We've got an integrator who wants a hexacopter for prescribed burns, fitted out for one landowner's reserve, so the crew can light a line from the air instead of walking it. It carries the forestry supplier's 32 mm spheres, twelve to a load. Each one has to be pierced and given 1 ml of liquid just before it drops; allow 100 N to get through the shell. One sphere every 8 seconds is fine. Once a sphere has its liquid it must leave the aircraft, even if the main supply dies. The autopilot must be able to block injection whatever the drop gear's own processor does. We'll test with inert spheres and water.

The crew's box is 700 mm square and 450 mm high inside, and the aircraft goes in ready to fly. Keep it under 2.5 kg loaded. It's rated for 600 g slung under the hub, drop gear included. They already own chargers for 11.1 V packs. I want seven minutes in the air with a fifth of the battery left. It'll be set down hard on stubble, say 1 m/s, in dry air up to 45 °C and full sun. The drop gear should come off by hand for cleaning, and the integrator wants a few powered sockets for his own lights and camera.

We'd build about five a year. Aim for 3,500 dollars each in parts and shop time. We're a small prototype workshop: we can't cut or lay up carbon fibre, and there's no money for moulds that need a production run to pay back.

**Design reasoning**

**What the burn asks of the aircraft**

I size the lift for the 2.5 kg limit: 2.5 × 9.81 / 6 = 4.1 N a rotor in hover. The slung 600 g puts 18 N on its hangers at 3 g, in an ordinary landing; the hard one is worked out with the legs. The piercing drive must give 100 N at the shell. Twelve doses need 12 ml, plus some to prime the hose. A landing at 1 m/s with 2 kg brings in 1 J.

**Six rotors inside a 700 mm box**

Six motors on a 215 mm radius with 203 mm (8 inch) propellers leave 12 mm between neighbouring discs and measure 2 × 215 + 203 = 633 mm across. A 9 inch propeller with the same gap needs 2 × 241 + 229 = 711 mm, which goes into the box only turned askew. The 100 W outrunners drive the propellers directly. At their rated 0.09 N m they should lift 5 N each, above the 4.1 N of the heaviest case, and 5.9 N in bursts.

Each arm is a drawn 6061 tube, 14 × 5 mm with 1 mm walls. A solid bar of that outline would weigh twice as much (70 against 34 mm² of section) for only a fifth more stiffness. At the hub's edge, 6 N × 122 mm over a section modulus of 47 mm³ is 16 MPa, and the motor rises by about 0.5 mm. Two 2 mm phenolic plates sandwich the roots. A nylon core keeps the bolts from crushing each tube, and two dowels set its direction.

**A queue that feeds itself**

A carousel for twelve spheres would need a pitch circle of 32 / sin 15° = 124 mm, an indexing drive, and its share of the 600 g. A gravity chute needs no drive. Its path, from the chamber to the top ring, is about 385 mm, and the twelfth sphere sits 11 × 32 = 352 mm up it.

Three 5 mm PETG rods, warm bent, leave a 35 mm way, so a sphere has 1.5 mm each side. The chute passes through a notch at the nose, then leans back 40°, which carries the upper part of the queue over the hub. Its top is 386 mm above the ground. A collar over the inlet, a stay in the bend and a bracket on the canopy's crown hold it.

**Pierce, dose, release**

Three M6 × 1 screws do the work, each with a brass nut. Their lead angle is about 3.4°, so friction holds them and no brake is needed.

- *Piercing.* At its 1 A limit the 20 mm gearmotor should pull 66 N dry, 80 N greased. Pressing the sphere directly would fall short of 100 N. A lever with the nut 98 mm and the sphere 50 mm from the pivot gives 66 × 98 / 50 = 129 N. The needle stays fixed, so its hose never flexes, and the lever's pocket strips the sphere off again on the way back.
- *Dosing.* A bought 20 ml syringe has a 20 mm bore, so 3.2 mm of stroke is 1.0 ml. The 45 mm stroke holds fourteen doses: twelve, one to prime and one spare. At 66 N the pressure is 66 / 314 mm² = 2.1 bar, in a 10 bar hose. With a second 20 mm gearmotor, of 47 g, the full dropper would weigh 625 g, 25 g too much, so a 12 g micro gearmotor drives the syringe. The hatch's pulls 23 N at 15:1; at 100:1 that makes 23 × 100 / 15 = 153 N before the losses of the further gears, and the driver's current limit is set to 66 N on a spring balance. The motor lies in a channel of the cradle, which takes its torque, under a cable tie.
- *Release.* A plain trapdoor would let the whole queue go. The hatch therefore carries a fork above its blade: the fork holds the second sphere while the blade uncovers the outlet. Eleven spheres of 4 g weigh 0.43 N; the drive is rated at 8 N.

The screws' thrust goes through bronze washers into printed brackets, so the piercing and dosing pulls stay off the gearmotors' bearings.

**Coming off by hand**

Four headed posts hold the dropper's roof in keyholes. A sprung bar shuts the front pair, and the collar of a thumb screw locks the bar. The front left post stands 6 mm further in, so the dropper hangs one way only. Before it comes off, a gate is pushed in to hold the queue. Supply, enable and bonding leads end in latching plugs.

**Setting down on stubble**

Four 7075 legs, 3 mm thick and splayed 27°, are the springs. Bent alone they would take the 1 J in about 6 mm; with bridges, hub and skids I estimate 12 mm. The peak is then 2 × (1 + 0.24 J) / 12 mm = 206 N, or 52 N a leg, and the slung 0.6 of 2 kg pulls on its hangers with 62 N. The screw heads under the dropper stand 12.6 mm above the ground. That is a thin margin. Stubble stands higher than the 0.6 mm this leaves: cereal stubble often reaches 100 mm or more, and the 64 mm of height the box has to spare would lift the screw heads to only 77 mm. Before the first test landing the legs must therefore be made longer, and a removable guard between the skids, which leaves them free to spread and the outlet open, must keep the stubble off the dropper. How much to add has to be worked out from the guard's depth and the deeper sink of longer, softer legs.

**Shaped for five a year**

The price aim and the volume rule out injection moulds and favour flat or printed parts. The hub's plates and avionics deck are routed laminate; the dropper's decks and chute bracket are laser-cut acrylic, annealed before fitting. Brackets, lever, hatch and cradle are printed in PETG, which softens near 80 °C; PLA goes soft around 60 °C, too close for a sunlit part in 45 °C air. Their layers are laid along the main pull where the shape allows. Gear bridges are sintered nylon, one shape for front and rear. The canopy is vacuum formed in ASA over a simple tool and trimmed on the router. Only small metal pieces are milled or turned: motor mounts, skid joints, posts, screws, nuts and the pivot pin.

Motors, speed controllers, gearmotors, syringe, needle and electronics modules are bought.

**Power, and who may inject**

A 5 Ah, 11.1 V pack slides in at the tail. Its green plug is the main cut-off. A power board under the hub feeds the six speed controllers, with separate fuses for flight controller, dropper and four accessory sockets, which share 1.5 A. The pack's own protection is the main rail's only fuse.

The flight controller closes an enable loop in hardware; while it is open, the dosing driver has no supply. A 1 F reserve gives ½ × (10.7² − 7.5²) = 29 J if the supply fails, against an estimated 10 J to draw back the lever and open the hatch.

**Building and servicing it**

The arms stand on the lower plate's dowels, then the upper plate closes the hub. Bridges, motors, speed controllers, legs and power board follow. The dropper is built on its floor, closed with its roof and latched to its posts on the bench. The posts are screwed to the hub from above, before the avionics deck covers them. Canopy, chute, battery and finally propellers complete it.

No thread locker goes near the acrylic, because it cracks it; nearly all the screws there have nylon patches or cut into plastic. If a motor's bearings are replaced, the lower one goes in after the rotor, so that a tube can back the upper one's inner ring while the shaft is pressed in.

**Check against the brief**

The model still has the short legs, and it lacks the stubble guard.

- Box 700 × 700 × 450 mm: met, 633 × 575 × 386 mm; the longer legs have to stay within the height left.
- Under 2.5 kg loaded: met on estimate, 2.0 kg. My dry budget was 1.84 kg and the build comes to about 1.93 kg.
- 600 g slung: not shown, since 9 g to spare is too little for an estimate. With a full chute, about 536 g, 15 g of liquid and up to 40 g of queued spheres that rest on the hatch make 591 g. Before release the dropper must be weighed full and lightened if it is over, and its roof tested under the 62 N of a hard landing.
- 11.1 V: met.
- Seven minutes with a fifth left: 4 Ah / (6 × 4.7 + 0.4 A) = 8.4 min in still air, or 7.2 min with the dropper's 3 A peak and the sockets' 1.5 A drawn all the time. Neither counts the weight of the longer legs and the guard; to be reworked with it, and tested.
- Twelve 32 mm spheres, 1 ml each: met for room and stroke; smooth feeding to be tested.
- 100 N at the shell: 129 N calculated; to be tested.
- 8 s a sphere: not shown. The strokes take about 6 s at the drives' set speeds, but at its 1 A limit, against 1.6 A at stall, the piercing motor turns at under half its free speed. The cycle must be reworked with that slowing, and timed on inert spheres.
- Release after a supply failure: 29 J against 10 J; to be tested.
- Injection blocked by the autopilot: met, in hardware.
- Dropper off by hand: met.
- Powered sockets: met, four.
- Landing at 1 m/s: missed on stubble with the present legs; on flat ground only 0.6 mm is left on my estimate, and stubble can touch the dropper's floor sooner. The longer ones, with the guard, must pass a landing on stubble before release.
- 45 °C and sun: to be tested, by measuring how hot the pack under the canopy, the motors and the printed parts get, in flight and standing in the sun.
- 3,500 dollars: not costed, so still open; parts and shop time must be priced before release. Printed and sheet parts, plain tube for arms, one bridge for both ends and a bought syringe serve it.

design.py (build123d, millimetres) builds the pieces and their assembly, and ends with product, the parts list, where each made piece names the folder of its shop programs. Its other words: bodies: what moves as one, the first standing still; joins: how the copies of a body hold; joints: a tree, each at 0 in the pose drawn; stops: copies that meet at the end of a range; loops: pins that close a linkage; couples: gears, screws, belts and cables; followers: pushed along until they touch; springs: their two ends; cables: drawn only; order: each copy with the way it comes from, and how far; show: about six seconds of the product at work; along: threaded on before the wire is fixed; pushed: stays until it is moved on; carries: the load of its use; yearly: how many are made in a year; spec: the ratings, loads, sizes and flows of such a product; drives: what moves each axis; tools: tool points with their payload; balances: it walks, flies, swims or balances. Part 1 of 4:

FILE: design.py
"""Hexacopter for prescribed burns: aircraft, gravity chute and underslung sphere dropper. The nose is +x."""

import math

from build123d import *


# ---------------------------------------------------------------- sizes

M3_CLEAR, M25_CLEAR, M25_PRINTED, BOARD_HOLE = 3.4, 2.7, 2.9, 3.2
PILOT_29, PILOT_22 = 2.5, 1.9  # pilot holes of the 2.9 and 2.2 screws for plastics
PLAY, CUT_PLAY = 0.2, 0.3  # each side of a printed guide, and of a printed piece in a laser-cut slot
LEAD_IN = 0.5  # chamfer at the mouth of a bore, fork or socket
DOWEL_D, DOWEL_SEAT, DOWEL_SLIP = 2, 1.95, 2.05  # ISO 2338 pins, and their holes to press and to slip

ROTOR_R = 215
ARM_ANGLES = [30, 90, 150, 210, 270, 330]
BLADE_ANGLES = [-25, -39, 83, -5, -74, 23]
ARM_Z, ARM_T, ARM_W, ARM_WALL = 126, 5, 14, 1
ARM_ROOT, ARM_TIP = 49, 196
ARM_BOLTS, ARM_DOWELS, ARM_DOWEL_L, CORE_L = (56, 82), (63, 88), 10, 43
TENON_L, TENON_PLAY, TENON_SCREWS = 19, 0.1, (181.5, 192.5)
TENON_W, TENON_STEP = ARM_W - 2 * (ARM_WALL + TENON_PLAY), ARM_WALL + TENON_PLAY
MOUNT_D, MOUNT_T, MOUNT_BORE = 31, 4, 8
MOTOR_Z = ARM_Z + ARM_T
MOTOR_HOLES = [(8, 0), (0, 9.5), (-8, 0), (0, -9.5)]  # the 16 x 19 pattern of 28 mm outrunners
BELL_D, BELL_H, BASE_D, BASE_T = 28, 17, 26, 3
STATOR_D, STACK_Z, STACK_H, TEETH, MAGNETS = 22, 6, 6, 12, 14
BEARING_Z, BEARING_SEAT = (0, 10.5), 6.99  # two 683 bearings, 3 x 7 x 3
CLIP_Z = -0.7
PROP_Z, PROP_HUB_D, PROP_HUB_H, PROP_PITCH, PROP_WASHER_T, STUD_TOP = 19.5, 13, 6.5, 152, 0.8, 33
BLADE_ROWS = [(4, 7, 2.8), (12, 9.5, 2.6), (22, 16, 2.4), (35, 21, 2), (50, 22, 1.8), (65, 20, 1.6), (80, 16, 1.3), (92, 11, 1), (98, 7, 0.8), (101.5, 3, 0.5)]  # radius, chord, thickness
ESC_R, ESC_L, ESC_W, ESC_H = 141, 62, 14, 6
TIE_R, TAPE_AT = 187, [(150, 138), (210, 120)]

PLATE_R, PLATE_T = 94, 2
LOWER_Z, UPPER_TOP = ARM_Z - PLATE_T, MOTOR_Z + PLATE_T
NOTCH_X, NOTCH_W, NOTCH_R = 60, 48, 6  # way of the chute through plates and canopy
WINDOW_R, WINDOW_D, WINDOW_ANGLES = 47, 18, [60, 120, 240, 300]
SQUARE = 45  # hole square of the flight controller and the power board
POWER_SIZE, POWER_GAP, BOARD_T = (70, 76), 6, 1.6
POWER_Z = LOWER_Z - POWER_GAP
BATTERY, BATTERY_X, STRAP_W, STRAP_T = (140, 45, 24), -8, 16, 1.2
BATTERY_TAIL = BATTERY_X - BATTERY[0] / 2
TOWER_H, CROWN_POST_H, DAMPER_H, DAMPER_WAIST = 35, 26, 6, 5
AVIONICS_Z = UPPER_TOP + TOWER_H
AVIONICS_TOP = AVIONICS_Z + PLATE_T
AVIONICS_X, AVIONICS_W = (-55, 54), 72
CONTROLLER, RECEIVER, RECEIVER_X = (53, 53, 12), (25, 25, 7), -41
RADIO, RADIO_X = (18, 27, 7), 42
AERIAL_AT, AERIAL_D, AERIAL_L, SMA_D = (-27, -66), 9, 70, 6.35

# Canopy: (radius, height) along the three corner ridges of one side, and the corners of the tail hood
CANOPY_Z, CANOPY_T, CROWN_T, CANOPY_EDGE_R = 126, 0.8, 1, 3  # the sheet thins toward the rim
CROWN_Z = AVIONICS_TOP + CROWN_POST_H
RIDGES = {
    30: [(103, 116), (100, 156), (66, 182), (52, CROWN_Z - CANOPY_EDGE_R)],
    90: [(103, 116), (92, 148), (67, 181), (45, CROWN_Z - CANOPY_EDGE_R)],
    150: [(103, 116), (94, 141), (55, 182), (31, CROWN_Z - CANOPY_EDGE_R)],
}
HOOD = [(-72, 20, 182), (-38, 20, 184), (-83, 11, 156), (-84.5, 11, 136), (-73, 24, 136), (-38, 24, 136)]
GABLES = {  # the brow over each side arm and the crease over each rear arm: (radius, half width, height)
    90: [(84, 0, 156), (101, 0, 143), (104, 0, 116), (78, 38, 116), (66, 22, 152)],
    150: [(55, 0, 183), (101, 0, 142), (104, 0, 116), (78, 26, 116), (72, 24, 141), (42, 10, 177)],
}
FLANK_HOLE, FLANK_HOLE_D, FLANK_HOLE_L = (-76, 52, 155), 2, 9
VEE_H, VEE_SLOPE = 16, 30  # notches over the arms
TAIL_DOOR_H = 36  # the battery slides out at the tail, with 3.8 to spare over its strap
CROWN_LEAD = (-8, -31, 5)  # hole for the compass lead

# Landing gear
SKID_Y, SKID_Z, SKID_D, SKID_WALL = 135, 5, 6, 0.8
SKID_TAIL, SKID_BEND_X, SKID_BEND_R, SKID_BEND, SKID_TIP_L = -88, 105, 35, 40, 12
SPLAY, SWEEP, LEG_X = 27, 26, 54
LEG_W, LEG_T = 11, 3
LEG_FOOT, LEG_KNEES, LEG_TOP, LEG_HOLES = 6, (15, 116), 129, (10.5, 122)  # measured from the skid's axis
LEG_TIES = [(0, 109), (1, 113), (2, 101)]  # which leg, and how far up
JOINT_L, JOINT_D, JOINT_H, JOINT_BORE, CHEEK_T, FORK_W, SKID_PIN_L = 10, 9, 14.5, 6.1, 2.4, 3.2, 8
SLEEVE_D, SLEEVE_BORE, SLEEVE_L, SLEEVE_X = 10, 6.1, 12, (-42, 94)
BRIDGE_X, BRIDGE_T, SOCKET_WALL, LEG_PLAY = (42, 62), 8, 2.7, 0.25
JOINT_HALF, SOCKET_HALF = FORK_W / 2 + CHEEK_T, LEG_T / 2 + LEG_PLAY + SOCKET_WALL
MARKER_D, MARKER_RISE, CAP_D, CAP_L, CAP_END = 14, 2.5, 9, 7, 7
TAIL_CAP_D, TAIL_CAP_L = 7.5, 6

# Hanger posts
POST_X, POST_Y, POST_D, NECK_D, POST_HEAD = 47, 50, 6, 3.5, 1.9
POST_THREAD, NECK_L, TOMMY_D, TOMMY_AT = 8, 3.4, 2, 13
KEYED_POST_Y = 44  # the front left post stands further in, so that the dropper hangs one way round only

# Chute
SPHERE_D = 32
RING_AT, RING_PITCH, LEAN = (53, 237.5), 85, 40
RING_OD, RING_ID, RING_T = 51, 37, 6
ROD_D, ROD_CIRCLE, ROD_HOLE = 5, 20, 5.2
ROD_TOPS = {"inner": 4, "outer": 12}
RING_PIN_D, RING_PIN_SEAT, RING_PIN_L = 1.5, 1.6, 8  # each ring stops on a cross pin in the inner rod
CHUTE_RUN, CHUTE_R, CHUTE_TUCK, ROD_END_Z = 14, 125, 28, 65
COLLAR_D, COLLAR_H, COLLAR_X, COLLAR_LAND, COLLAR_GAP = 56, 9, 64.5, 1.2, 1
PEGS, PEG_D, PEG_L, PEG_REACH = [(43, -18.5), (43, 18.5)], 3, 10, 3.4  # dowels under the collar run in slots of the roof
GATE_X, GATE_Y, GATE_Z, GATE_W, GATE_H, GATE_TRAVEL = 53.5, (-52, -15.5), 63.6, 4.6, 3.6, 21
GATE_SCREW_Y, GATE_RECESS, GATE_BOSS_Z = -22, 1, 73
GATE_BEVEL, GATE_BEVEL_L, GATE_LAND = 1.6, 7, 0.8  # the nose's bevel lifts the waiting sphere
BRACKET_T, BRACKET_REACH, FOOT_Y = 3, 42, 31
FOOT_W, FOOT_X, TOE_T, TOE_L = 12, (11, 27), 5, 9
TOE_SCREWS = [(6, FOOT_Y), (31, FOOT_Y - 3)]  # of the left foot
STAY_W, STAY_LEG_X, STAY_LEG_Y, STAY_SCREW_Y = 46, (64, 68), (5, 16), 10.5  # behind the canopy
COMPASS = (20, 9, 9)

# Loose plugs
MAIN_PLUG, MAIN_PLUG_AT, MAIN_PLUG_TILT = (9, 15, 14), (-72, -7, 78), 22
SERVICE_PLUG, SERVICE_PLUG_AT = (16, 7, 5), (-168, 20, 0)
SPARE_PLUG, SPARE_PLUGS = (6, 4, 7), [(-65, 80, 98), (50, -92, 86), (30, -40, 96), (-64, 86, 85)]
EARTH_PLUG, EARTH_PLUG_AT = (5, 5, 10), (-3, -69, 62)

# Dropper: decks
DECK_T, FLOOR_Z, ROOM_H = 3, 18, 40  # extruded sheet, which holds its thickness to 0.15
ROOF_Z = FLOOR_Z + ROOM_H
ROOF_TOP = ROOF_Z + DECK_T
DECK_NOSE, DECK_Y = 96, 60
POST_L = LOWER_Z - BRIDGE_T - ROOF_Z - NECK_L
CHAMBER_X = 60
KEY_SLIDE, KEY_D, KEY_W = 8, 6.6, 3.8  # keyholes of the quick release
LATCH_X, LATCH_W, LATCH_Y, LATCH_T, LATCH_SLIDE, LATCH_SCREW_Y = 22.5, 11, (-98, 65), 6.6, 8, 29
GUIDE_D, GUIDE_L = 4, 10  # shoulder of the latch's guide screw, which seats on its pillar
THUMB_COLLAR_D, LATCH_SINK, LATCH_TURNS, LATCH_SCREW_TURNS = 7, 2, 4.5, 17  # the thumb screw's collar sits in a counterbore of the shut latch
SPRING_D, SPRING_WIRE, SPRING_COILS, SPRING_FREE, SPRING_L = 4, 0.4, 16, 28, 22  # shuts the latch with 2 N, and takes 5 N to open
PILLARS = [(88, 42), (-8, 52), (LATCH_X, -LATCH_SCREW_Y), (LATCH_X, LATCH_SCREW_Y)]
BOARD_X, BOARD_Y, BOARD_GAP = (-97, -55), (-47, 71), 7
BOARD_HOLES = [(x, y) for x in (-92, -60) for y in (-38, 62)]
BOARD_Z = ROOF_Z - BOARD_GAP - BOARD_T
RESERVE, RESERVE_AT = (52, 22, 11), (23, 45)

# Dropper: a Hall switch at the home of each axis, and a sensor in the chamber's wall
SENSOR_D, SENSOR_L, MAGNET_D, MAGNET_T, GLUE_PLAY = 5, 3, 4, 2, 0.1
HATCH_HOME, LEVER_HOME, LEVER_MAGNET_Z, DOSE_HOME = (86, 33), (73, -40), 36, (-3.5, 4.8)
EYE_ANGLE, EYE_R = 135, 18

# Dropper: the three screw drives, measured from each motor's face
AXIS_H, LEAD_D, LEAD = 13.5, 6, 1
HUB_D, HUB_L, HUB_GAP, SET_SCREW_AT, SOCKET_PLAY, RUN_OUT = 10, 11, 4, 4, 0.02, 2.5
NUT_D, NUT_H, TRUNNION_D, TRUNNION_L = 12, 10, 6, 4
WALL_W, MOTOR_WALL_T, THRUST_WALL_T, WASHER_T, DRIVE_BASE_T = 26, 3, 3.7, 1, 7.4
END_PLAY = 0.3  # of each hub between its two washers
HUB_AT = HUB_GAP + END_PLAY  # the set screw is tightened with the hub against its thrust washer and the motor's shaft pushed in, so that the wall takes the pull
THRUST_FACE = HUB_GAP + HUB_L + WASHER_T + END_PLAY
DRIVE_END = THRUST_FACE + THRUST_WALL_T
DRIVE_FEET = [(-7, -9.5), (7, -9.5)]
SIDE_WEB_T, BRACE_L, BRACE_T, BRACE_SCREWS = 2.7, 12, 8, [(-7, 8), (7, 8)]  # the pierce bracket is boxed, and braced to the roof
GEARMOTOR_D, GEARMOTOR_L, GEARMOTOR_HOLES, SHAFT_D, SHAFT_L = 20, 48, 15, 4, 12
MICRO_L, MICRO_HOLES, MICRO_SHAFT_D, MICRO_SHAFT_L, MICRO_HUB_L, MICRO_SEAT = 30, 9, 3, 10, 8, 1.3
MICRO_FEET, MICRO_W, MICRO_H, MICRO_BORE = [(0, -4), (0, -9.5)], 16, 24, 12.6
MICRO_BODY = (10, 12)
SEAT_W, SEAT_L, SEAT_H, SEAT_GROOVE, SEAT_TIE_Y = 15, 20, 17, 1.5, 14  # the dosing motor's channel; the tie goes round the can, clear of the open gears
MICRO_THRUST_FACE = HUB_GAP + MICRO_HUB_L + WASHER_T + END_PLAY
THRUST_PLATE_T, THRUST_PLATE_SCREWS = 3, [(5, 21), (-5, 6)]
HATCH_AT, PIERCE_AT, DOSE_AT = (88, -61), (18, -48), (-65, -12)
THREAD_L = {"hatch": 56, "pierce": 46, "dose": 68}

# Dropper: hatch, lever and needle
HATCH_TRAVEL, BLADE_T, BLADE_X, PORT_D = 30, 3.2, (-21, 22), 36
FLOOR_BLADE_Y, WEB_Y, WEB_W = (-19, 12), (-10, 36.5), 8
TINE_GAP, TINE_X, TINE_W, TINE_Y = 27, 7, 6, (15.5, 47)  # the fork passes beside the second sphere, which then sinks 2 on to its tines
TONGUE_W, TONGUE_H, TONGUE_Y = 4, 2.6, (-6, 26)
SPHERE_Z = PLAY + BLADE_T + SPHERE_D / 2
PIVOT_Y, PIVOT_D, PIVOT_COLLAR_D, PIVOT_COLLAR_H, PIVOT_THREAD = 50, 6, 10, 3.9, 7
LEVER_SWING, LEVER_Z, LEVER_H, LEVER_W, TAIL_W, BOSS_D, BOSS_TOP_D = 10, 4, 28, 14, 20, 14, 9
POCKET_D, POCKET_OD, LEVER_BLEND, STOP_BOSS_D = 34, 42, 25, 11
TAIL_Y = PIVOT_Y - PIERCE_AT[1]
TAIL_X = TAIL_Y * math.tan(math.radians(LEVER_SWING / 2))
STOP_R, STOP_PIN_D, STOP_PIN_L, STOP_PIN_Z = 82, 5, 35, 7.6
STOP_AT = (STOP_R * math.sin(math.radians(LEVER_SWING / 2)), -STOP_R * math.cos(math.radians(LEVER_SWING / 2)))
HOLDER_T, HOLDER_W, HOLDER_SCREW_Y = 7, 22, 7
LUER_TIP, LUER_TAPER, LUER_L, LUER_GRIP = 4, 0.06, 7.5, 5  # Luer lock, ISO 80369-7: a socket with its 4.3 mouth seats 5 deep on the cone
LOCK_D, LOCK_PITCH, LOCK_OD, LOCK_L = 7.8, 2.5, 10.5, 5.4  # the thread and collar of the same standard
LUER_ROOT, LUER_MOUTH, LOCK_GRIP = LUER_TIP + LUER_TAPER * LUER_L, LUER_TIP + LUER_TAPER * LUER_GRIP, LOCK_L - LUER_L + LUER_GRIP
FITTING_HEX, NEEDLE_HUB_L, NEEDLE_L = 2, 17, 13
NEEDLE_X = HOLDER_T + FITTING_HEX + LUER_L - LUER_GRIP  # the point stays 1.5 behind the pocket's wall

# Dropper: syringe and cradle, measured from the dosing motor's face
DOSE, DOSE_TRAVEL = 3.2, 45  # twelve doses of 1 ml, one more to prime the hose, and one to spare
CARRIAGE_Y, CARRIAGE_X, CARRIAGE_ENDS, CARRIAGE_H, PADDLE_T = -76, (-7, 9), (-14, 8), 23.5, 5
GUIDE_ROD_AT, GUIDE_ROD_D, GUIDE_ROD_Y, BUSH_D = (8, 4.5), 4, (-95, -15), 8.4
SYRINGE_X, BARREL_D, BARREL_BORE, BARREL_L, PLUNGER_L, THUMB_D = 22, 22, 20, 88, 107.5, 21
FLANGE_T, WING_L, WING_W, KEEPER_T, KEEPER_TIP, DETENT = 2, 35, 14, 3.2, 1, 0.35
CRADLE_X, CRADLE_END, END_WALL_H, RAIL_H, SOLE_T = -14, -96, 10, 5, 1.6
BAND_T, BAND_Z, BAND_Y, WINDOW_END = 3, (8, 20), (-64, 0), -42
JAMB, JAMB_W, SADDLE, SADDLE_L, CHEEK_H = (40, -16), 8, (34, 37), 6, 29.5
CRADLE_FEET, END_WALL_FEET = [*DRIVE_FEET, JAMB, SADDLE], [(-10, -93), (3, -93)]
TUBE_D, TUBE_BORE, TUBE_HUB_L, TUBE_TURN_R, TUBE_R, BARB_D = 4.5, 3, 12, 11, 9, 3.5

# Sockets of the power board, seen from above: an XT30 for each arm along the side edges, with a bus socket behind it
ESC_STEP, ESC_Y, BUS_Y = 15, 30, 21
ESC_SOCKETS = {a: (round(math.cos(math.radians(a))) * ESC_STEP, 1 if a < 180 else -1) for a in ARM_ANGLES}  # x and side
ESC_PITCH, ESC_HOLE, ESC_PEGS, ESC_PEG_HOLE, CORE_D = 5, 1.9, (5.5, 5), 1, 2
POWER_PADS = {"main": (-4, -12), "payload": (-19, 12), "avionics": (0, 7), "enable": (-10, 0), "spare": (25, 4), "earth": (-18, -14)}
MAIN_PITCH, MAIN_HOLE, MAIN_CORE_D, EARTH_HOLE = 12, 3.75, 4.2, 1.75  # the battery's leads are 4 mm2

# Sockets of the dropper board
BOARD_SOCKETS = {"hatch": (-73.5, 43), "pierce": (-88.5, 43), "dose": (-76, 68), "supply": (-70, -25), "reserve": (-71, -17), "enable": (-68, 8), "service": (-61, 40), "aerial": (-86, 56)}
SENSOR_SOCKETS = {"hatch home": (-69.5, 50), "sphere": (-78.5, 50), "lever home": (-77, 8), "dose home": (-91.5, 8)}
RELIEF_D, RELIEF_L, WHIP_D = 3, 5, 1.4  # the wire aerial and its sleeve

BOTTOM = (Align.CENTER, Align.CENTER, Align.MIN)
TOP = (Align.CENTER, Align.CENTER, Align.MAX)
CUT = Mode.SUBTRACT


def sin(degrees):
    return math.sin(math.radians(degrees))


def cos(degrees):
    return math.cos(math.radians(degrees))


def polar(angle, radius):
    return radius * cos(angle), radius * sin(angle)


def span(u, v, mode=Mode.ADD, radius=0):
    """In the open sketch, the rectangle from u[0] to u[1] and from v[0] to v[1]."""
    with Locations((sum(u) / 2, sum(v) / 2)):
        if radius:
            RectangleRounded(abs(u[1] - u[0]), abs(v[1] - v[0]), radius, mode=mode)
        else:
            Rectangle(abs(u[1] - u[0]), abs(v[1] - v[0]), mode=mode)


def outline(points, mode=Mode.ADD):
    """In the open sketch, the polygon through the points."""
    area = sum(a[0] * b[1] - a[1] * b[0] for a, b in zip(points, [*points[1:], points[0]]))
    Polygon(*(points if area > 0 else points[::-1]), align=None, mode=mode)


def circles(points, d, mode=CUT):
    """In the open sketch, a circle at each point."""
    with Locations(*points):
        Circle(d / 2, mode=mode)


def block(x, y, z, mode=Mode.ADD):
    """On the open part, the box between three pairs of coordinates."""
    with Locations((sum(x) / 2, sum(y) / 2, sum(z) / 2)):
        Box(abs(x[1] - x[0]), abs(y[1] - y[0]), abs(z[1] - z[0]), mode=mode)


def bore(at, along, d, depth):
    """In the open part, a round hole."""
    with Locations(Plane(at, z_dir=along)):
        Cylinder(d / 2, depth, align=BOTTOM, mode=CUT)


def lead_in(at, along, d, size=LEAD_IN):
    """In the open part, the chamfer at the mouth of a round hole."""
    with Locations(Plane(at, z_dir=along)):
        Cone(d / 2 + size, d / 2 - size, 2 * size, align=BOTTOM, mode=CUT)


def flared(plane, u, v):
    """In the open part, the chamfer round a rectangular mouth that runs along the plane's normal."""
    with BuildSketch(plane) as mouth:
        Rectangle(u + 2 * LEAD_IN, v + 2 * LEAD_IN)
    extrude(mouth.sketch, amount=2 * LEAD_IN, taper=45, mode=CUT)


def turned(points):
    """A half section (radius, z), to be revolved about z."""
    with BuildSketch(Plane.XZ) as half:
        outline(points)
    return half.sketch


def across(y):
    """The sketch plane (x, z) at y; extrusions run toward -y."""
    return Plane.XZ.offset(-y)


def facing(at, way, x_dir=None):
    """The place of a piece whose z points that way."""
    return Plane(at, x_dir=x_dir, z_dir=way).location


ARM_HOLES = [polar(a, r) for r in ARM_BOLTS for a in ARM_ANGLES]
DOWELS = [polar(a, r) for a in ARM_ANGLES for r in ARM_DOWELS]
TOWERS = [polar(a, ARM_BOLTS[0]) for a in ARM_ANGLES if a % 90]
PLAIN_BOLTS = [p for p in ARM_HOLES if p not in TOWERS]
POSTS = [(-POST_X, -POST_Y), (-POST_X, POST_Y), (POST_X, -POST_Y), (POST_X, KEYED_POST_Y)]
SQUARE_HOLES = [(x * SQUARE / 2, y * SQUARE / 2) for x in (-1, 1) for y in (-1, 1)]
CROWN_POSTS = [(x, side * y) for side in (-1, 1) for x, y in TOE_SCREWS]
CROWN_TOP = CROWN_Z + CROWN_T

# ---------------------------------------------------------------- hub and arms


def hub_outline():
    with BuildSketch() as plan:
        RegularPolygon(PLATE_R, 6, rotation=ARM_ANGLES[0])
        fillet(plan.vertices(), 8)
        span((NOTCH_X, 2 * PLATE_R), (-NOTCH_W / 2, NOTCH_W / 2), CUT, NOTCH_R)
        circles([polar(a, WINDOW_R) for a in WINDOW_ANGLES], WINDOW_D)
        circles([(-WINDOW_R - 15, 0)], WINDOW_D)
        circles(ARM_HOLES, M3_CLEAR)
    return plan.sketch


def make_lower_plate():
    with BuildPart() as plate:
        with BuildSketch():
            add(hub_outline())
            circles(POSTS + SQUARE_HOLES, M3_CLEAR)
            circles(DOWELS, DOWEL_SEAT)
            circles([AERIAL_AT], 6.5)
            circles([(0, 0)], 30)
        extrude(amount=PLATE_T)
    return plate.part


def make_upper_plate():
    with BuildPart() as plate:
        with BuildSketch():
            add(hub_outline())
            circles([(-30, 0), (30, 0)], 26)
            circles(DOWELS, DOWEL_SLIP)
            circles([AERIAL_AT], 10)
            circles(POSTS, 6.5)  # the posts' screws pass
        extrude(amount=PLATE_T)
    return plate.part


ARM_DRILLS = [(r, M3_CLEAR) for r in ARM_BOLTS] + [(r, DOWEL_SLIP) for r in ARM_DOWELS] + [(r, M25_CLEAR) for r in TENON_SCREWS]


def make_arm():
    """Lies along x from the hub's axis; the motor mount's tenon goes into its tip."""
    with BuildPart() as arm:
        with BuildSketch(Plane.YZ.offset(ARM_ROOT)):
            span((-ARM_W / 2, ARM_W / 2), (0, ARM_T), radius=ARM_WALL)
            span((ARM_WALL - ARM_W / 2, ARM_W / 2 - ARM_WALL), (ARM_WALL, ARM_T - ARM_WALL), CUT)
        extrude(amount=ARM_TIP - ARM_ROOT)
        for r, d in ARM_DRILLS:
            bore((r, 0, 0), (0, 0, 1), d, ARM_T)
    return arm.part


def make_arm_core():
    """Bonded into the arm's root, it keeps the bolts from crushing the tube"""
    with BuildPart() as core:
        with BuildSketch(Plane.XY.offset(TENON_STEP)):
            span((ARM_ROOT, ARM_ROOT + CORE_L), (-TENON_W / 2, TENON_W / 2))
            for r, d in ARM_DRILLS[:4]:
                circles([(r, 0)], d + 2 * PLAY)
        extrude(amount=ARM_T - 2 * TENON_STEP)
        chamfer(core.edges().group_by(Axis.X)[-1], LEAD_IN)
    return core.part


def mount_outline():
    with BuildSketch() as plan:
        Circle(MOUNT_D / 2)
        span((ARM_TIP - TENON_L - ROTOR_R, 0), (-TENON_W / 2, TENON_W / 2), radius=2)
        fillet([v for v in plan.vertices() if abs(math.hypot(v.X, v.Y) - MOUNT_D / 2) < 0.01 and v.X < 0], 4)
    return plan.sketch


def make_motor_mount():
    """The motor stands on z = 0; the arm's end butts on the step."""
    step, end = ARM_TIP - ROTOR_R, ARM_TIP - TENON_L - ROTOR_R
    with BuildPart() as mount:
        with BuildSketch():
            add(mount_outline())
            circles([(0, 0)], MOUNT_BORE)
            circles(MOTOR_HOLES, M3_CLEAR)
            circles([(r - ROTOR_R, 0) for r in TENON_SCREWS], M25_CLEAR)
        extrude(amount=-MOUNT_T)
        with BuildSketch(Plane.XZ):
            outline([(step, 0), (step, -TENON_STEP), (end + LEAD_IN, -TENON_STEP), (end, -TENON_STEP - LEAD_IN), (end, 0)])
        extrude(amount=ARM_W, both=True, mode=CUT)
    return mount.part


def make_avionics_deck():
    with BuildPart() as deck:
        with BuildSketch():
            span(AVIONICS_X, (-AVIONICS_W / 2, AVIONICS_W / 2), radius=8)
            circles(TOWERS + SQUARE_HOLES + CROWN_POSTS, M3_CLEAR)
            circles([(0, 0)], 36)
        extrude(amount=PLATE_T)
    return deck.part


def hung(x, y):
    """A point of the power board, which hangs with its parts downward."""
    return x, -y


def make_power_board():
    with BuildPart() as board:
        with BuildSketch():
            RectangleRounded(*POWER_SIZE, 4)
            circles(SQUARE_HOLES, BOARD_HOLE)
            circles([hung(POWER_PADS["main"][0] + k * MAIN_PITCH / 2, POWER_PADS["main"][1]) for k in (-1, 1)], MAIN_HOLE)
            circles([hung(x + k * ESC_PITCH / 2, side * ESC_Y) for x, side in ESC_SOCKETS.values() for k in (-1, 1)], ESC_HOLE)
            circles([hung(x + k * ESC_PEGS[0], side * (ESC_Y + ESC_PEGS[1])) for x, side in ESC_SOCKETS.values() for k in (-1, 1)], ESC_PEG_HOLE)
            circles([hung(*POWER_PADS["earth"])], EARTH_HOLE)
        extrude(amount=BOARD_T)
    return board.part


# ---------------------------------------------------------------- canopy


def canopy_body(radius):
    """The faceted dome with its gables and its tail hood, its edges rounded to that radius."""
    dome = [(*polar(side * a, r), z) for a, rows in RIDGES.items() for r, z in rows for side in (1, -1)]
    hood = [(x, side * y, z) for x, y, z in HOOD for side in (1, -1)]
    gables = [[tuple(Vector(r, y, z).rotate(Axis.Z, side * a)) for r, half, z in rows for y in {half, -half}] for a, rows in GABLES.items() for side in (1, -1)]
    with BuildPart() as body:
        for corners in (dome, hood, *gables):
            facets = ConvexPolyhedron([(x, y, z - CANOPY_Z) for x, y, z in corners], align=Align.NONE, mode=Mode.PRIVATE)
            add(facets.solid().offset_3d([], radius, kind=Kind.ARC))
    return body.part


def make_canopy():
    """Its rim is z = 0."""
    outside, inside = canopy_body(CANOPY_EDGE_R + CANOPY_T), canopy_body(CANOPY_EDGE_R)
    half_vee = VEE_H * cos(VEE_SLOPE) / sin(VEE_SLOPE)
    with BuildPart() as canopy:
        with Locations((0, 0, CROWN_T - CANOPY_T)):
            add(outside)
        add(inside, mode=CUT)
        split(bisect_by=Plane.XY, keep=Keep.TOP)
        for angle in ARM_ANGLES:
            with BuildSketch(Plane((*polar(angle, 75), 0), x_dir=(*polar(angle + 90, 1), 0), z_dir=(*polar(angle, 1), 0))):
                outline([(0, VEE_H), (-1.1 * half_vee, -0.1 * VEE_H), (1.1 * half_vee, -0.1 * VEE_H)])
            extrude(amount=40, mode=CUT)
        with BuildSketch():
            span((NOTCH_X, 2 * PLATE_R), (-NOTCH_W / 2, NOTCH_W / 2), radius=NOTCH_R)
            circles(CROWN_POSTS, M3_CLEAR, Mode.ADD)
            circles([CROWN_LEAD[:2]], CROWN_LEAD[2], Mode.ADD)
        extrude(amount=CROWN_TOP, mode=CUT)
        block((-2 * PLATE_R, -NOTCH_X), (-NOTCH_W / 2, NOTCH_W / 2), (0, TAIL_DOOR_H), CUT)
        for side in (-1, 1):
            bore((FLANK_HOLE[0], side * FLANK_HOLE[1], FLANK_HOLE[2] - CANOPY_Z), (0, -side, 0), FLANK_HOLE_D, FLANK_HOLE_L)
    return canopy.part


# ---------------------------------------------------------------- landing gear


def splayed(out, along):
    """(y, z) of a point on the left leg's plane: so far outboard of it, so far up it from the skid."""
    return SKID_Y + out * cos(SPLAY) - along * sin(SPLAY), SKID_Z + out * sin(SPLAY) + along * cos(SPLAY)


def make_gear_bridge():
    """Spans the hub's underside, z = 0; a socket at each end takes a leg."""
    half, wall = SOCKET_HALF - SOCKET_WALL, SOCKET_HALF
    reach = (LOWER_Z - SKID_Z) / cos(SPLAY)
    lean = wall * sin(SPLAY) / cos(SPLAY)

    def on_leg(side, *points):
        return [(side * y, z - LOWER_Z) for y, z in (splayed(*p) for p in points)]

    end = splayed(0, reach)[0]
    with BuildPart() as bridge:
        with BuildSketch():
            outline([(BRIDGE_X[0], -POST_Y - 6), (LEG_X - LEG_W / 2 - 2, -end), (BRIDGE_X[1], -end), (BRIDGE_X[1], end), (LEG_X - LEG_W / 2 - 2, end), (BRIDGE_X[0], POST_Y + 6)])
            for y in ((-21, -STAY_SCREW_Y - 3), (3 - STAY_SCREW_Y, STAY_SCREW_Y - 3), (STAY_SCREW_Y + 3, 21)):
                span((BRIDGE_X[0] + 4, BRIDGE_X[1] - 4), y, CUT, 3)
        extrude(amount=-BRIDGE_T)
        for side in (1, -1):
            with BuildSketch(Plane.YZ.offset(LEG_X)):
                outline(on_leg(side, (-wall, LEG_KNEES[1] + 1), (wall, LEG_KNEES[1] + 1), (wall, reach - lean), (-wall, reach + lean)))
            extrude(amount=LEG_W / 2 + 2, both=True)
            with BuildSketch(Plane.YZ.offset(LEG_X)):
                outline(on_leg(side, (-half, LEG_KNEES[1]), (half, LEG_KNEES[1]), (half, LEG_TOP), (-half, LEG_TOP)))
            extrude(amount=LEG_W / 2 + LEG_PLAY, both=True, mode=CUT)
            outward, upward = Vector(0, side * cos(SPLAY), sin(SPLAY)), Vector(0, -side * sin(SPLAY), cos(SPLAY))
            flared(Plane((LEG_X, *on_leg(side, (0, LEG_KNEES[1] + 1))[0]), x_dir=(1, 0, 0), z_dir=upward), LEG_W + 2 * LEG_PLAY, 2 * half)
            seat = Vector(LEG_X, *on_leg(side, (-wall, LEG_HOLES[1]))[0])
            bore(seat, outward, M3_CLEAR, 2 * wall)
            bore(seat, -outward, 9.5, 8)
            tower = polar(side * ARM_ANGLES[0], ARM_BOLTS[0])
            bore((*tower, 0), (0, 0, -1), M3_CLEAR, BRIDGE_T)
            bore((*tower, -BRIDGE_T), (0, 0, 1), 6.5, BRIDGE_T / 2)
            bore((BRIDGE_X[1], side * STAY_SCREW_Y, -BRIDGE_T / 2), (-1, 0, 0), PILOT_29, 11)
        for y in (-POST_Y, KEYED_POST_Y, POST_Y):  # one piece serves front and rear
            bore((POST_X, y, 0), (0, 0, -1), M3_CLEAR, BRIDGE_T)
    return bridge.part


LEG_WAY = Vector(-SWEEP, LEG_KNEES[1] - LEG_KNEES[0]).normalized()


def make_leg():
    """Flat; the skid's axis is the x axis."""
    line = [(0, LEG_FOOT), (0, LEG_KNEES[0]), (-SWEEP, LEG_KNEES[1]), (-SWEEP, LEG_TOP)]
    with BuildPart() as leg:
        with BuildSketch() as plan:
            outline([(x + LEG_W / 2, y) for x, y in line] + [(x - LEG_W / 2, y) for x, y in line[::-1]])
            rows = plan.vertices().group_by(Axis.Y)
            fillet(rows[0] + rows[-1], 2)
            fillet([v for v in plan.vertices() if min(abs(v.Y - y) for y in LEG_KNEES) < 0.01], 6)
            circles([(0, LEG_HOLES[0]), (-SWEEP, LEG_HOLES[1])], M3_CLEAR)
        extrude(amount=LEG_T / 2, both=True)
    return leg.part


def joint_outline():
    with BuildSketch() as plan:
        Circle(JOINT_D / 2)
        span((-JOINT_HALF, JOINT_HALF), (0, JOINT_H))
        fillet([v for v in plan.vertices() if abs(abs(v.X) - JOINT_HALF) < 0.01 and 0 < v.Y < JOINT_D / 2], 3)
    return plan.sketch


SKID_PIN_WAY = Vector(cos(SPLAY), -sin(SPLAY), 0)  # level, when the leg is splayed


def make_skid_joint():
    """An eye round the skid, along z, placed and clocked by a cross pin; its cheeks take the leg, and x points outboard."""
    half = FORK_W / 2
    with BuildPart() as joint:
        with BuildSketch():
            add(joint_outline())
            circles([(0, 0)], JOINT_BORE)
            circles([(0, LEG_FOOT - PLAY)], FORK_W)
            side = [(half, LEG_FOOT - PLAY), (half, JOINT_H - LEAD_IN), (half + LEAD_IN, JOINT_H)]
            outline(side + [(-x, y) for x, y in side[::-1]], CUT)
        extrude(amount=JOINT_L / 2, both=True)
        for end in (-1, 1):
            lead_in((0, 0, end * JOINT_L / 2), (0, 0, -end), JOINT_BORE)
        bore((-JOINT_HALF, LEG_HOLES[0], 0), (1, 0, 0), M3_CLEAR, 2 * JOINT_HALF)
        bore(SKID_PIN_WAY * JOINT_D, -SKID_PIN_WAY, DOWEL_SLIP, 2 * JOINT_D)
    return joint.part


def make_skid():
    with BuildPart() as skid:
        with BuildLine(Plane.XZ) as path:
            run = Line((SKID_TAIL, 0), (SKID_BEND_X, 0))
            bend = CenterArc((SKID_BEND_X, SKID_BEND_R), SKID_BEND_R, -90, SKID_BEND)
            PolarLine(bend @ 1, SKID_TIP_L, SKID_BEND)
        with BuildSketch(Plane.YZ.offset((run @ 0).X)):
            Circle(SKID_D / 2)
            Circle(SKID_D / 2 - SKID_WALL, mode=CUT)
        sweep(path=path.wire())
        for x in (SWEEP - LEG_X, SWEEP + LEG_X):
            bore((x, -SKID_D, 0), (0, 1, 0), DOWEL_SLIP, 2 * SKID_D)
    return skid.part


def make_marker_cap():
    """Goes over the skid's tail, z = 0, and carries the marker ball on a peg."""
    with BuildPart() as cap:
        revolve(turned([(0, CAP_END), (CAP_D / 2, CAP_END), (CAP_D / 2, 2), (SKID_D / 2 + 1, 0), (SKID_D / 2 + 1, -CAP_L), (SKID_D / 2 + 0.1, -CAP_L), (SKID_D / 2 + 0.1, 0), (0, 0)]))
        with Locations((MARKER_RISE, 0, CAP_END)):
            Cylinder(1.5, 6, align=BOTTOM)
    return cap.part


def make_hanger_post():
    """Below its shoulder, z = 0, the dropper's roof hangs on the head by a keyhole; a bar through the cross hole tightens it."""
    r, top, neck = POST_D / 2, POST_L, -NECK_L
    with BuildPart() as post:
        revolve(turned([(0, top), (r, top), (r, LEAD_IN), (r - LEAD_IN, 0), (NECK_D / 2, 0), (NECK_D / 2, neck), (r, neck), (r, neck - POST_HEAD + LEAD_IN), (r - LEAD_IN, neck - POST_HEAD), (0, neck - POST_HEAD)]))
        bore((0, 0, top), (0, 0, -1), 3, POST_THREAD)
        bore((0, 0, top), (0, 0, -1), 2.5, POST_THREAD + 2.5)
        bore((-r, 0, top - TOMMY_AT), (1, 0, 0), TOMMY_D, POST_D)
    return post.part


# ---------------------------------------------------------------- chute

CHUTE_UP, CHUTE_OUT = Vector(-sin(LEAN), 0, cos(LEAN)), Vector(cos(LEAN), 0, sin(LEAN))
LOW_RING = Vector(RING_AT[0], 0, RING_AT[1])
BEND_CENTRE = LOW_RING - CHUTE_UP * CHUTE_RUN - CHUTE_OUT * CHUTE_R
TUCK_UP, TUCK_OUT = Vector(sin(CHUTE_TUCK), 0, cos(CHUTE_TUCK)), Vector(cos(CHUTE_TUCK), 0, -sin(CHUTE_TUCK))
ROD_SPOTS = [polar(a, ROD_CIRCLE) for a in (180, 60, -60)]  # (outward, sideways)
BRACKET_ORIGIN = LOW_RING + CHUTE_UP * RING_T / 2
RING_PINS = [LOW_RING + CHUTE_UP * (RING_PITCH * k - (RING_T + RING_PIN_D) / 2) - CHUTE_OUT * ROD_CIRCLE - Vector(0, RING_PIN_L / 2, 0) for k in range(3)]
STAY_AT = BEND_CENTRE + Vector(CHUTE_R, 0, 0)
FOOT_SEAT = BRACKET_ORIGIN - CHUTE_OUT * BRACKET_REACH


def rod_sizes(which):
    """Upper straight, bend radius and lower straight of a guide rod."""
    radius = CHUTE_R + ROD_SPOTS[which == "outer"][0]
    return ROD_TOPS[which] + 2 * RING_PITCH + CHUTE_RUN, radius, ((BEND_CENTRE + TUCK_OUT * radius).Z - ROD_END_Z) / TUCK_UP.Z


def make_rod(which):
    """Bent about the y axis."""
    upper, radius, lower = rod_sizes(which)
    with BuildPart() as rod:
        with BuildLine(Plane.XZ) as path:
            bend = CenterArc((0, 0), radius, -CHUTE_TUCK, CHUTE_TUCK + LEAN)
            PolarLine(bend @ 0, lower, -90 - CHUTE_TUCK)
            PolarLine(bend @ 1, upper, 90 + LEAN)
        with BuildSketch(Plane(CHUTE_OUT * radius + CHUTE_UP * upper, z_dir=CHUTE_UP)):
            Circle(ROD_D / 2)
        sweep(path=path.wire())
        chamfer([edge for face in rod.faces().filter_by(GeomType.PLANE) for edge in face.edges()], LEAD_IN)
        for at in RING_PINS if which == "inner" else []:
            bore(at - BEND_CENTRE, (0, 1, 0), RING_PIN_SEAT, RING_PIN_L)
    return rod.part


def make_inner_rod():
    return make_rod("inner")


def make_outer_rod():
    return make_rod("outer")


def make_chute_ring():
    """The rods stand a little into the bore, so that the spheres roll on them."""
    with BuildPart() as ring:
        with BuildSketch():
            Circle(RING_OD / 2)
            circles([(0, 0)], RING_ID)
            circles(ROD_SPOTS, ROD_HOLE)
        extrude(amount=RING_T / 2, both=True)
        chamfer([e for e in ring.edges().filter_by(GeomType.CIRCLE) if abs(e.radius - RING_OD / 2) < 0.01], 0.6)
        for spot in ROD_SPOTS:
            lead_in((*spot, -RING_T / 2), (0, 0, 1), ROD_HOLE)
    return ring.part


def make_chute_stay():
    """A ring that ties the rods in the middle of their bend; two legs go down to the front gear bridge."""
    heel, (back, front), screw_z = BRIDGE_X[1] - STAY_AT.X, (x - STAY_AT.X for x in STAY_LEG_X), LOWER_Z - BRIDGE_T / 2 - STAY_AT.Z
    with BuildPart() as stay:
        with BuildSketch():
            Circle(RING_OD / 2)
            Rectangle(RING_OD, STAY_W, mode=Mode.INTERSECT)
            span((back, 0), (-STAY_LEG_Y[1], STAY_LEG_Y[1]))
            circles([(0, 0)], RING_ID)
            circles(ROD_SPOTS, ROD_HOLE)
        extrude(amount=RING_T / 2, both=True)
        for side in (-1, 1):
            with BuildSketch(across(side * sum(STAY_LEG_Y) / 2)):
                outline([(back, 0), (front, 0), (front, screw_z - 3.5), (heel, screw_z - 3.5), (heel, screw_z + 3.5), (back, screw_z + 6)])
            extrude(amount=(STAY_LEG_Y[1] - STAY_LEG_Y[0]) / 2, both=True)
            bore((heel, side * STAY_SCREW_Y, screw_z), (1, 0, 0), 3.2, front - heel)
        for spot in ROD_SPOTS:
            lead_in((*spot, -RING_T / 2), (0, 0, 1), ROD_HOLE)
    return stay.part


COLLAR_AT = Vector(COLLAR_X, 0, ROOF_TOP + COLLAR_GAP)


def make_chute_collar():
    """Gathers the rods' lower ends over the dropper's inlet."""
    mouth, boss = BEND_CENTRE + TUCK_OUT * CHUTE_R - COLLAR_AT, Vector(GATE_X, GATE_SCREW_Y, GATE_BOSS_Z) - COLLAR_AT
    pegs, gate_z = [(x - COLLAR_X, y) for x, y in PEGS], GATE_Z - COLLAR_AT.Z
    with BuildPart() as collar:
        with BuildSketch():
            Circle(COLLAR_D / 2)
            circles(pegs, PEG_D + 4, Mode.ADD)
        extrude(amount=COLLAR_H)
        with Locations((boss.X, boss.Y, 0)):
            Cylinder(4.5, boss.Z, align=BOTTOM)
        bore(mouth, -TUCK_UP, RING_ID, 60)
        for z, way in ((COLLAR_LAND, -1), (COLLAR_H - COLLAR_LAND, 1)):  # lands blunt the slanted bore's edges
            with BuildSketch(Plane(mouth - TUCK_UP * (mouth.Z - z) / TUCK_UP.Z)):
                Ellipse(RING_ID / 2 / cos(CHUTE_TUCK) + PLAY, RING_ID / 2 + PLAY)
            extrude(amount=way * COLLAR_LAND, mode=CUT)
        for (_, y), which in zip(ROD_SPOTS, ("inner", "outer", "outer")):
            _, radius, lower = rod_sizes(which)
            start = BEND_CENTRE + TUCK_OUT * radius + Vector(0, y, 0) - COLLAR_AT
            bore(start, -TUCK_UP, ROD_HOLE, lower)
            lead_in(start - TUCK_UP * (start.Z - COLLAR_H) / TUCK_UP.Z + TUCK_UP * 1.5, -TUCK_UP, ROD_HOLE, 2)
        for spot in pegs:
            bore((*spot, 0), (0, 0, 1), PEG_D + GLUE_PLAY, PEG_L - PEG_REACH)
        block((boss.X - GATE_W / 2 - PLAY, boss.X + GATE_W / 2 + PLAY), (-COLLAR_D, -GATE_W), (gate_z, gate_z + GATE_H + CUT_PLAY), CUT)
        bore(boss, (0, 0, -1), 4, boss.Z - gate_z - GATE_H)
    return collar.part


def make_chute_gate():
    """Pushed in under the waiting sphere, it holds the queue while the dropper is off; its screw's tip in the recess keeps it."""
    half, (end, tip) = GATE_W / 2, GATE_Y
    shoulder, point = (half, tip - 4), (1.2 - half, tip)
    with BuildPart() as gate:
        with BuildSketch():
            outline([(-half, end), (half, end), shoulder, point, (-half, tip)])
        extrude(amount=GATE_H)
        for edge in (Vector(0, 1), Vector(point) - Vector(shoulder)):
            with BuildSketch(Plane(shoulder, x_dir=(0, 0, 1), z_dir=edge)):
                outline([(GATE_LAND, 0), (GATE_H, 0), (GATE_H, -GATE_BEVEL)])
            extrude(amount=GATE_BEVEL_L, both=True, mode=CUT)
        block((-half, 8), (end, end + 2.5), (0, 11))  # finger tab
        block((-half, half), (GATE_SCREW_Y - GATE_TRAVEL - 1.5, GATE_SCREW_Y + 1.5), (GATE_H - GATE_RECESS, GATE_H), CUT)
    return gate.part


def make_chute_bracket():
    """A clear fork that lies on the lowest ring, whose axis is z."""
    with BuildPart() as bracket:
        with BuildSketch() as plan:
            half = [(2, RING_OD / 2 + 1), (-BRACKET_REACH + 5, FOOT_Y + 7), (-BRACKET_REACH - 6, FOOT_Y + 7), (-BRACKET_REACH - 9, FOOT_Y / 3)]
            outline(half + [(x, -y) for x, y in half[::-1]])
            fillet(plan.vertices(), 3)
            circles([(0, 0)], RING_ID + 1)
            circles(ROD_SPOTS[:1], ROD_D + 1)
            circles([(-BRACKET_REACH, side * FOOT_Y) for side in (-1, 1)], M3_CLEAR)
        extrude(amount=BRACKET_T)
    return bracket.part


def make_left_foot():
    """A wedge on the crown, z = 0, screwed down through a toe at each end."""
    seat, heel, front_y = Vector(FOOT_SEAT.X, FOOT_Y, FOOT_SEAT.Z - CROWN_TOP), FOOT_X[0] - TOE_L, TOE_SCREWS[1][1]
    slope = [(x, seat.Z + (x - seat.X) * sin(LEAN) / cos(LEAN)) for x in FOOT_X]
    with BuildPart() as foot:
        with BuildSketch(across(FOOT_Y)):
            outline([(heel, 0), (FOOT_X[1], 0), slope[1], slope[0], (FOOT_X[0] - 1, TOE_T), (heel, TOE_T)])
        extrude(amount=FOOT_W / 2, both=True)
        with BuildSketch():
            span((FOOT_X[1] - TOE_L, FOOT_X[1] + TOE_L), (front_y - 5, front_y + 5), radius=3)
        extrude(amount=TOE_T)
        for spot in TOE_SCREWS:
            bore((*spot, 0), (0, 0, 1), M3_CLEAR, TOE_T)
        bore(seat, -CHUTE_UP, 4, 7)
    return foot.part


def make_right_foot():
    other_hand = make_left_foot()
    with BuildPart() as foot:
        add(other_hand)
        mirror(about=Plane.XZ, mode=Mode.REPLACE)
    return foot.part


# ---------------------------------------------------------------- dropper: decks and latch

HATCH_DRIVE = Pos(*HATCH_AT, FLOOR_Z) * Rot(0, 0, 180)  # each drive's screw points along its own -y
PIERCE_DRIVE = Pos(*PIERCE_AT, FLOOR_Z) * Rot(0, 0, 90)
DOSE_DRIVE = Pos(*DOSE_AT, FLOOR_Z)


def on_deck(drive, points):
    return [tuple((drive * Pos(*p)).position)[:2] for p in points]


HOLDER_SCREWS = [(HOLDER_T / 2, y * HOLDER_SCREW_Y) for y in (-1, 1)]
DECK_SCREWS = on_deck(PIERCE_DRIVE, DRIVE_FEET) + on_deck(DOSE_DRIVE, CRADLE_FEET) + HOLDER_SCREWS
ROOF_SCREWS = HOLDER_SCREWS + on_deck(PIERCE_DRIVE, BRACE_SCREWS) + on_deck(DOSE_DRIVE, [JAMB])
SMALL_DECK_SCREWS = on_deck(HATCH_DRIVE, MICRO_FEET) + on_deck(DOSE_DRIVE, END_WALL_FEET)
DECK_POSTS = [(CHAMBER_X, PIVOT_Y), *PILLARS]

def deck_openings():
    """What both decks have: the hatch's guide slot, whose ends are its stops, and the pillars' holes."""
    with BuildSketch() as openings:
        span((HATCH_AT[0] - TONGUE_W / 2 - CUT_PLAY, HATCH_AT[0] + TONGUE_W / 2 + CUT_PLAY), (TONGUE_Y[0] - HATCH_TRAVEL, TONGUE_Y[1]))
        circles(DECK_POSTS, M3_CLEAR, Mode.ADD)
        span((-17, 2), (-52, -22), radius=6)
    return openings.sketch


def make_lower_deck():
    """Its left rear corner is cut back, so that fingers reach the syringe's end."""
    tail, end = DOSE_AT[0] + CRADLE_X, DOSE_AT[1] + CRADLE_END
    with BuildPart() as deck:
        with BuildSketch() as plan:
            outline([(tail, end), (-50, end), (-50, -78), (-33, HATCH_AT[1]), (DECK_NOSE, HATCH_AT[1]), (DECK_NOSE, DECK_Y - 12), (DECK_NOSE - 24, DECK_Y), (-14, DECK_Y), (-26, 32), (-54, 32), (tail, 4)])
            fillet(plan.vertices(), 3)
            add(deck_openings(), mode=CUT)
            circles([(CHAMBER_X, 0)], PORT_D)
            circles(DECK_SCREWS, 3.2)
            circles(SMALL_DECK_SCREWS, 2.4)
            span((-44, -8), (-14, 12), CUT, 6)
            span((48, 76), (-52, -28), CUT, 6)
        extrude(amount=-DECK_T)
    return deck.part


def make_upper_deck():
    tail = BOARD_X[1] - 9
    with BuildPart() as deck:
        with BuildSketch() as plan:
            outline([(tail, -DECK_Y), (DECK_NOSE - 14, -DECK_Y), (DECK_NOSE, -46), (DECK_NOSE, DECK_Y - 12), (DECK_NOSE - 24, DECK_Y), (tail, DECK_Y)])
            for _, y in BOARD_HOLES[:2]:
                span((BOARD_X[0], BOARD_X[1] + 2), (y - 5.5, y + 5.5))  # ears for the board
            fillet(plan.vertices(), 3)
            add(deck_openings(), mode=CUT)
            circles([(CHAMBER_X + 1.5, 0)], PORT_D + 4)
            circles(BOARD_HOLES, M3_CLEAR)
            circles(ROOF_SCREWS, 3.2)
            circles([HATCH_HOME, LEVER_HOME], SENSOR_D + GLUE_PLAY)
            circles([(x - KEY_SLIDE, y) for x, y in POSTS], KEY_D)
            with Locations(*[(x - KEY_SLIDE / 2, y) for x, y in POSTS]):
                SlotCenterToCenter(KEY_SLIDE, KEY_W, mode=CUT)
            with Locations(*[(x - KEY_SLIDE / 2, y) for x, y in PEGS]):
                SlotCenterToCenter(KEY_SLIDE, PEG_D + 2 * CUT_PLAY, mode=CUT)
            circles([(LATCH_X, LATCH_SCREW_Y)], GUIDE_D + 2 * PLAY)
            span((CHAMBER_X - STOP_AT[0] - STOP_PIN_D / 2, CHAMBER_X + STOP_AT[0] + STOP_PIN_D / 2), (PIVOT_Y + STOP_AT[1] - 4, PIVOT_Y + STOP_AT[1] + 4), CUT, 1.5)  # its ends stop the lever
            span((-52, -30), (-16, 36), CUT, 6)
            span((-16, 12), (16, 42), CUT, 6)
        extrude(amount=DECK_T)
    return deck.part


def make_latch_bar():
    """Its two lugs shut the front keyholes behind the posts; it is pulled toward -y, against its spring, to open them."""
    reach, seat = POST_X - LATCH_X - POST_D / 2 - PLAY, LATCH_SCREW_Y + GUIDE_D / 2
    with BuildPart() as bar:
        with BuildSketch():
            span((-LATCH_W / 2, LATCH_W / 2), LATCH_Y, radius=1.5)
            for _, y in POSTS[2:]:
                outline([(0, y + 4), (reach - 1.5, y + 4), (reach, y + 2), (reach, y - 4), (0, y - 9)])
            with Locations(*[(0, y * LATCH_SCREW_Y + LATCH_SLIDE / 2) for y in (-1, 1)]):
                SlotOverall(LATCH_SLIDE + GUIDE_D, GUIDE_D + 2 * PLAY, rotation=90, mode=CUT)
        extrude(amount=LATCH_T)
        bore((0, -LATCH_SCREW_Y, LATCH_T), (0, 0, -1), THUMB_COLLAR_D + 2 * PLAY, LATCH_SINK)
        block((-GUIDE_D / 2 - PLAY, GUIDE_D / 2 + PLAY), (LATCH_SCREW_Y, seat + SPRING_L), (0, SPRING_D + 3 * PLAY), CUT)
    return bar.part


def make_latch_spring():
    return make_sleeve(SPRING_D, SPRING_D - 2 * SPRING_WIRE, SPRING_L)


def make_dropper_board():
    with BuildPart() as board:
        with BuildSketch():
            span(BOARD_X, BOARD_Y, radius=2)
            circles(BOARD_HOLES, BOARD_HOLE)
        extrude(amount=BOARD_T)
    return board.part


# ---------------------------------------------------------------- dropper: drives


def make_lead_screw(thread_l, hub_l, shaft_d, socket_l):
    """M6 screw along z; its hub, from z = 0, takes the motor's shaft and a set screw."""
    tip = hub_l + thread_l
    with BuildPart() as screw:
        revolve(turned([(0, 0), (HUB_D / 2 - 0.3, 0), (HUB_D / 2, 0.3), (HUB_D / 2, hub_l), (LEAD_D / 2, hub_l), (LEAD_D / 2, tip - 0.7), (LEAD_D / 2 - 0.7, tip), (0, tip)]))
        bore((0, 0, 0), (0, 0, 1), shaft_d + SOCKET_PLAY, socket_l)
        bore((0, 0, 0), (0, 0, 1), shaft_d - 0.2, socket_l + 0.6)
        bore((0, 0, SET_SCREW_AT), (1, 0, 0), 3, HUB_D)
    return screw.part


def make_hatch_screw():
    return make_lead_screw(THREAD_L["hatch"], MICRO_HUB_L, MICRO_SHAFT_D, MICRO_SHAFT_L - HUB_GAP + 0.3)


def make_pierce_screw():
    return make_lead_screw(THREAD_L["pierce"], HUB_L, SHAFT_D, SHAFT_L - HUB_GAP + 0.3)


def make_dose_screw():
    return make_lead_screw(THREAD_L["dose"], HUB_L, MICRO_SHAFT_D, MICRO_SHAFT_L - HUB_GAP + 0.3)


def make_lead_nut():
    """Trunnions along z, thread along y."""
    r, end = TRUNNION_D / 2, NUT_H / 2 + TRUNNION_L
    half = [(NUT_D / 2, NUT_H / 2), (r, NUT_H / 2), (r, end - 0.4), (r - 0.4, end), (0, end)]
    with BuildPart() as nut:
        revolve(turned(half + [(x, -z) for x, z in half[::-1]]))
        bore((0, -NUT_D, 0), (0, 1, 0), LEAD_D, 2 * NUT_D)
    return nut.part


def nut_pocket(x, mouth):
    """In the open part, room for a nut at (x, 0) that slides in through the face at mouth, and for its screw along y."""
    way, wide, high = math.copysign(1, mouth - x), NUT_D + 2 * PLAY, NUT_H + 2 * PLAY
    block((mouth, x - way * wide / 2), (-wide / 2, wide / 2), (AXIS_H - high / 2, AXIS_H + high / 2), CUT)
    flared(Plane((mouth, 0, AXIS_H), x_dir=(0, 1, 0), z_dir=(-way, 0, 0)), wide, high)
    with BuildSketch(Plane.XY.offset(AXIS_H)) as slot:
        with Locations((x + way * NUT_D / 2, 0)):
            SlotCenterToCenter(NUT_D, TRUNNION_D + 2 * PLAY)
    extrude(slot.sketch, amount=NUT_H / 2 + TRUNNION_L + 1, both=True, mode=CUT)
    bore((x, -40, AXIS_H), (0, 1, 0), LEAD_D + 0.8, 80)


def drive_walls(screwed=True):
    """On the open part, the motor's wall and the thrust wall on their base."""
    x, top = (-WALL_W / 2, WALL_W / 2), AXIS_H + GEARMOTOR_D / 2
    block(x, (-DRIVE_END, 0), (0, DRIVE_BASE_T))
    block(x, (-MOTOR_WALL_T, 0), (0, top))
    block(x, (-DRIVE_END, -THRUST_FACE), (0, top))
    bore((0, 0, AXIS_H), (0, -1, 0), 7.2, MOTOR_WALL_T)
    bore((0, -THRUST_FACE, AXIS_H), (0, -1, 0), LEAD_D + 0.6, THRUST_WALL_T)
    block((-LEAD_D / 2 - 0.3, LEAD_D / 2 + 0.3), (-DRIVE_END, -THRUST_FACE), (AXIS_H, top), CUT)
    for side in (-1, 1) if screwed else ():
        bore((side * GEARMOTOR_HOLES / 2, 0, AXIS_H), (0, -1, 0), M25_PRINTED, MOTOR_WALL_T)
        bore((side * GEARMOTOR_HOLES / 2, -THRUST_FACE, AXIS_H), (0, -1, 0), 5, THRUST_WALL_T)
    for foot in DRIVE_FEET:
        bore((*foot, 0), (0, 0, 1), PILOT_29, DRIVE_BASE_T)


def make_pierce_bracket():
    """A box that stands between both decks, so that they take the screw's pull in their own planes."""
    half, top = WALL_W / 2, AXIS_H + GEARMOTOR_D / 2
    with BuildPart() as bracket:
        drive_walls()
        block((-half, half), (-MOTOR_WALL_T, 0), (top, ROOM_H))
        block((-half, half), (0, BRACE_L), (ROOM_H - BRACE_T, ROOM_H))
        for side in (-1, 1):
            with BuildSketch(Plane.YZ.offset(side * half)):
                outline([(0, 0), (-DRIVE_END, 0), (-DRIVE_END, top), (-MOTOR_WALL_T, ROOM_H), (BRACE_L, ROOM_H), (BRACE_L, ROOM_H - BRACE_T), (0, top - 4)])
            extrude(amount=-side * SIDE_WEB_T)
        for spot in BRACE_SCREWS:
            bore((*spot, ROOM_H), (0, 0, -1), PILOT_29, BRACE_T)
    return bracket.part


def make_hatch_bracket():
    """The screw's hub turns in its bore, between a washer on the motor's wall and one on the thrust plate."""
    with BuildPart() as bracket:
        block((-MICRO_W / 2, MICRO_W / 2), (-MICRO_THRUST_FACE, 0), (0, MICRO_H))
        bore((0, -MOTOR_WALL_T, AXIS_H), (0, -1, 0), MICRO_BORE, MICRO_THRUST_FACE)
        bore((0, 0, AXIS_H), (0, -1, 0), 4.2, MOTOR_WALL_T)
        with BuildSketch(across(-MICRO_SEAT)):  # the heads of the motor's screws lie under the washer
            with Locations((0, AXIS_H)):
                SlotCenterToCenter(MICRO_HOLES, 3.3, rotation=90)
        extrude(amount=MOTOR_WALL_T, mode=CUT)
        for side in (-1, 1):
            bore((0, 0, AXIS_H + side * MICRO_HOLES / 2), (0, -1, 0), 2, MICRO_SEAT)
        bore((0, -HUB_AT - SET_SCREW_AT, AXIS_H), (0, 0, 1), 3.6, MICRO_H)  # for the set screw
        for x, z in THRUST_PLATE_SCREWS:
            bore((x, -MICRO_THRUST_FACE, z), (0, 1, 0), PILOT_22, 7.5)
        for foot in MICRO_FEET:
            bore((*foot, 0), (0, 0, 1), PILOT_22, AXIS_H)
    return bracket.part


def make_hatch_thrust_plate():
    with BuildPart() as plate:
        with BuildSketch(across(-MICRO_THRUST_FACE)):
            span((-MICRO_W / 2, MICRO_W / 2), (2, MICRO_H), radius=1)
            circles([(0, AXIS_H)], LEAD_D + 0.6)
            circles(THRUST_PLATE_SCREWS, 2.4)
        extrude(amount=THRUST_PLATE_T)
    return plate.part
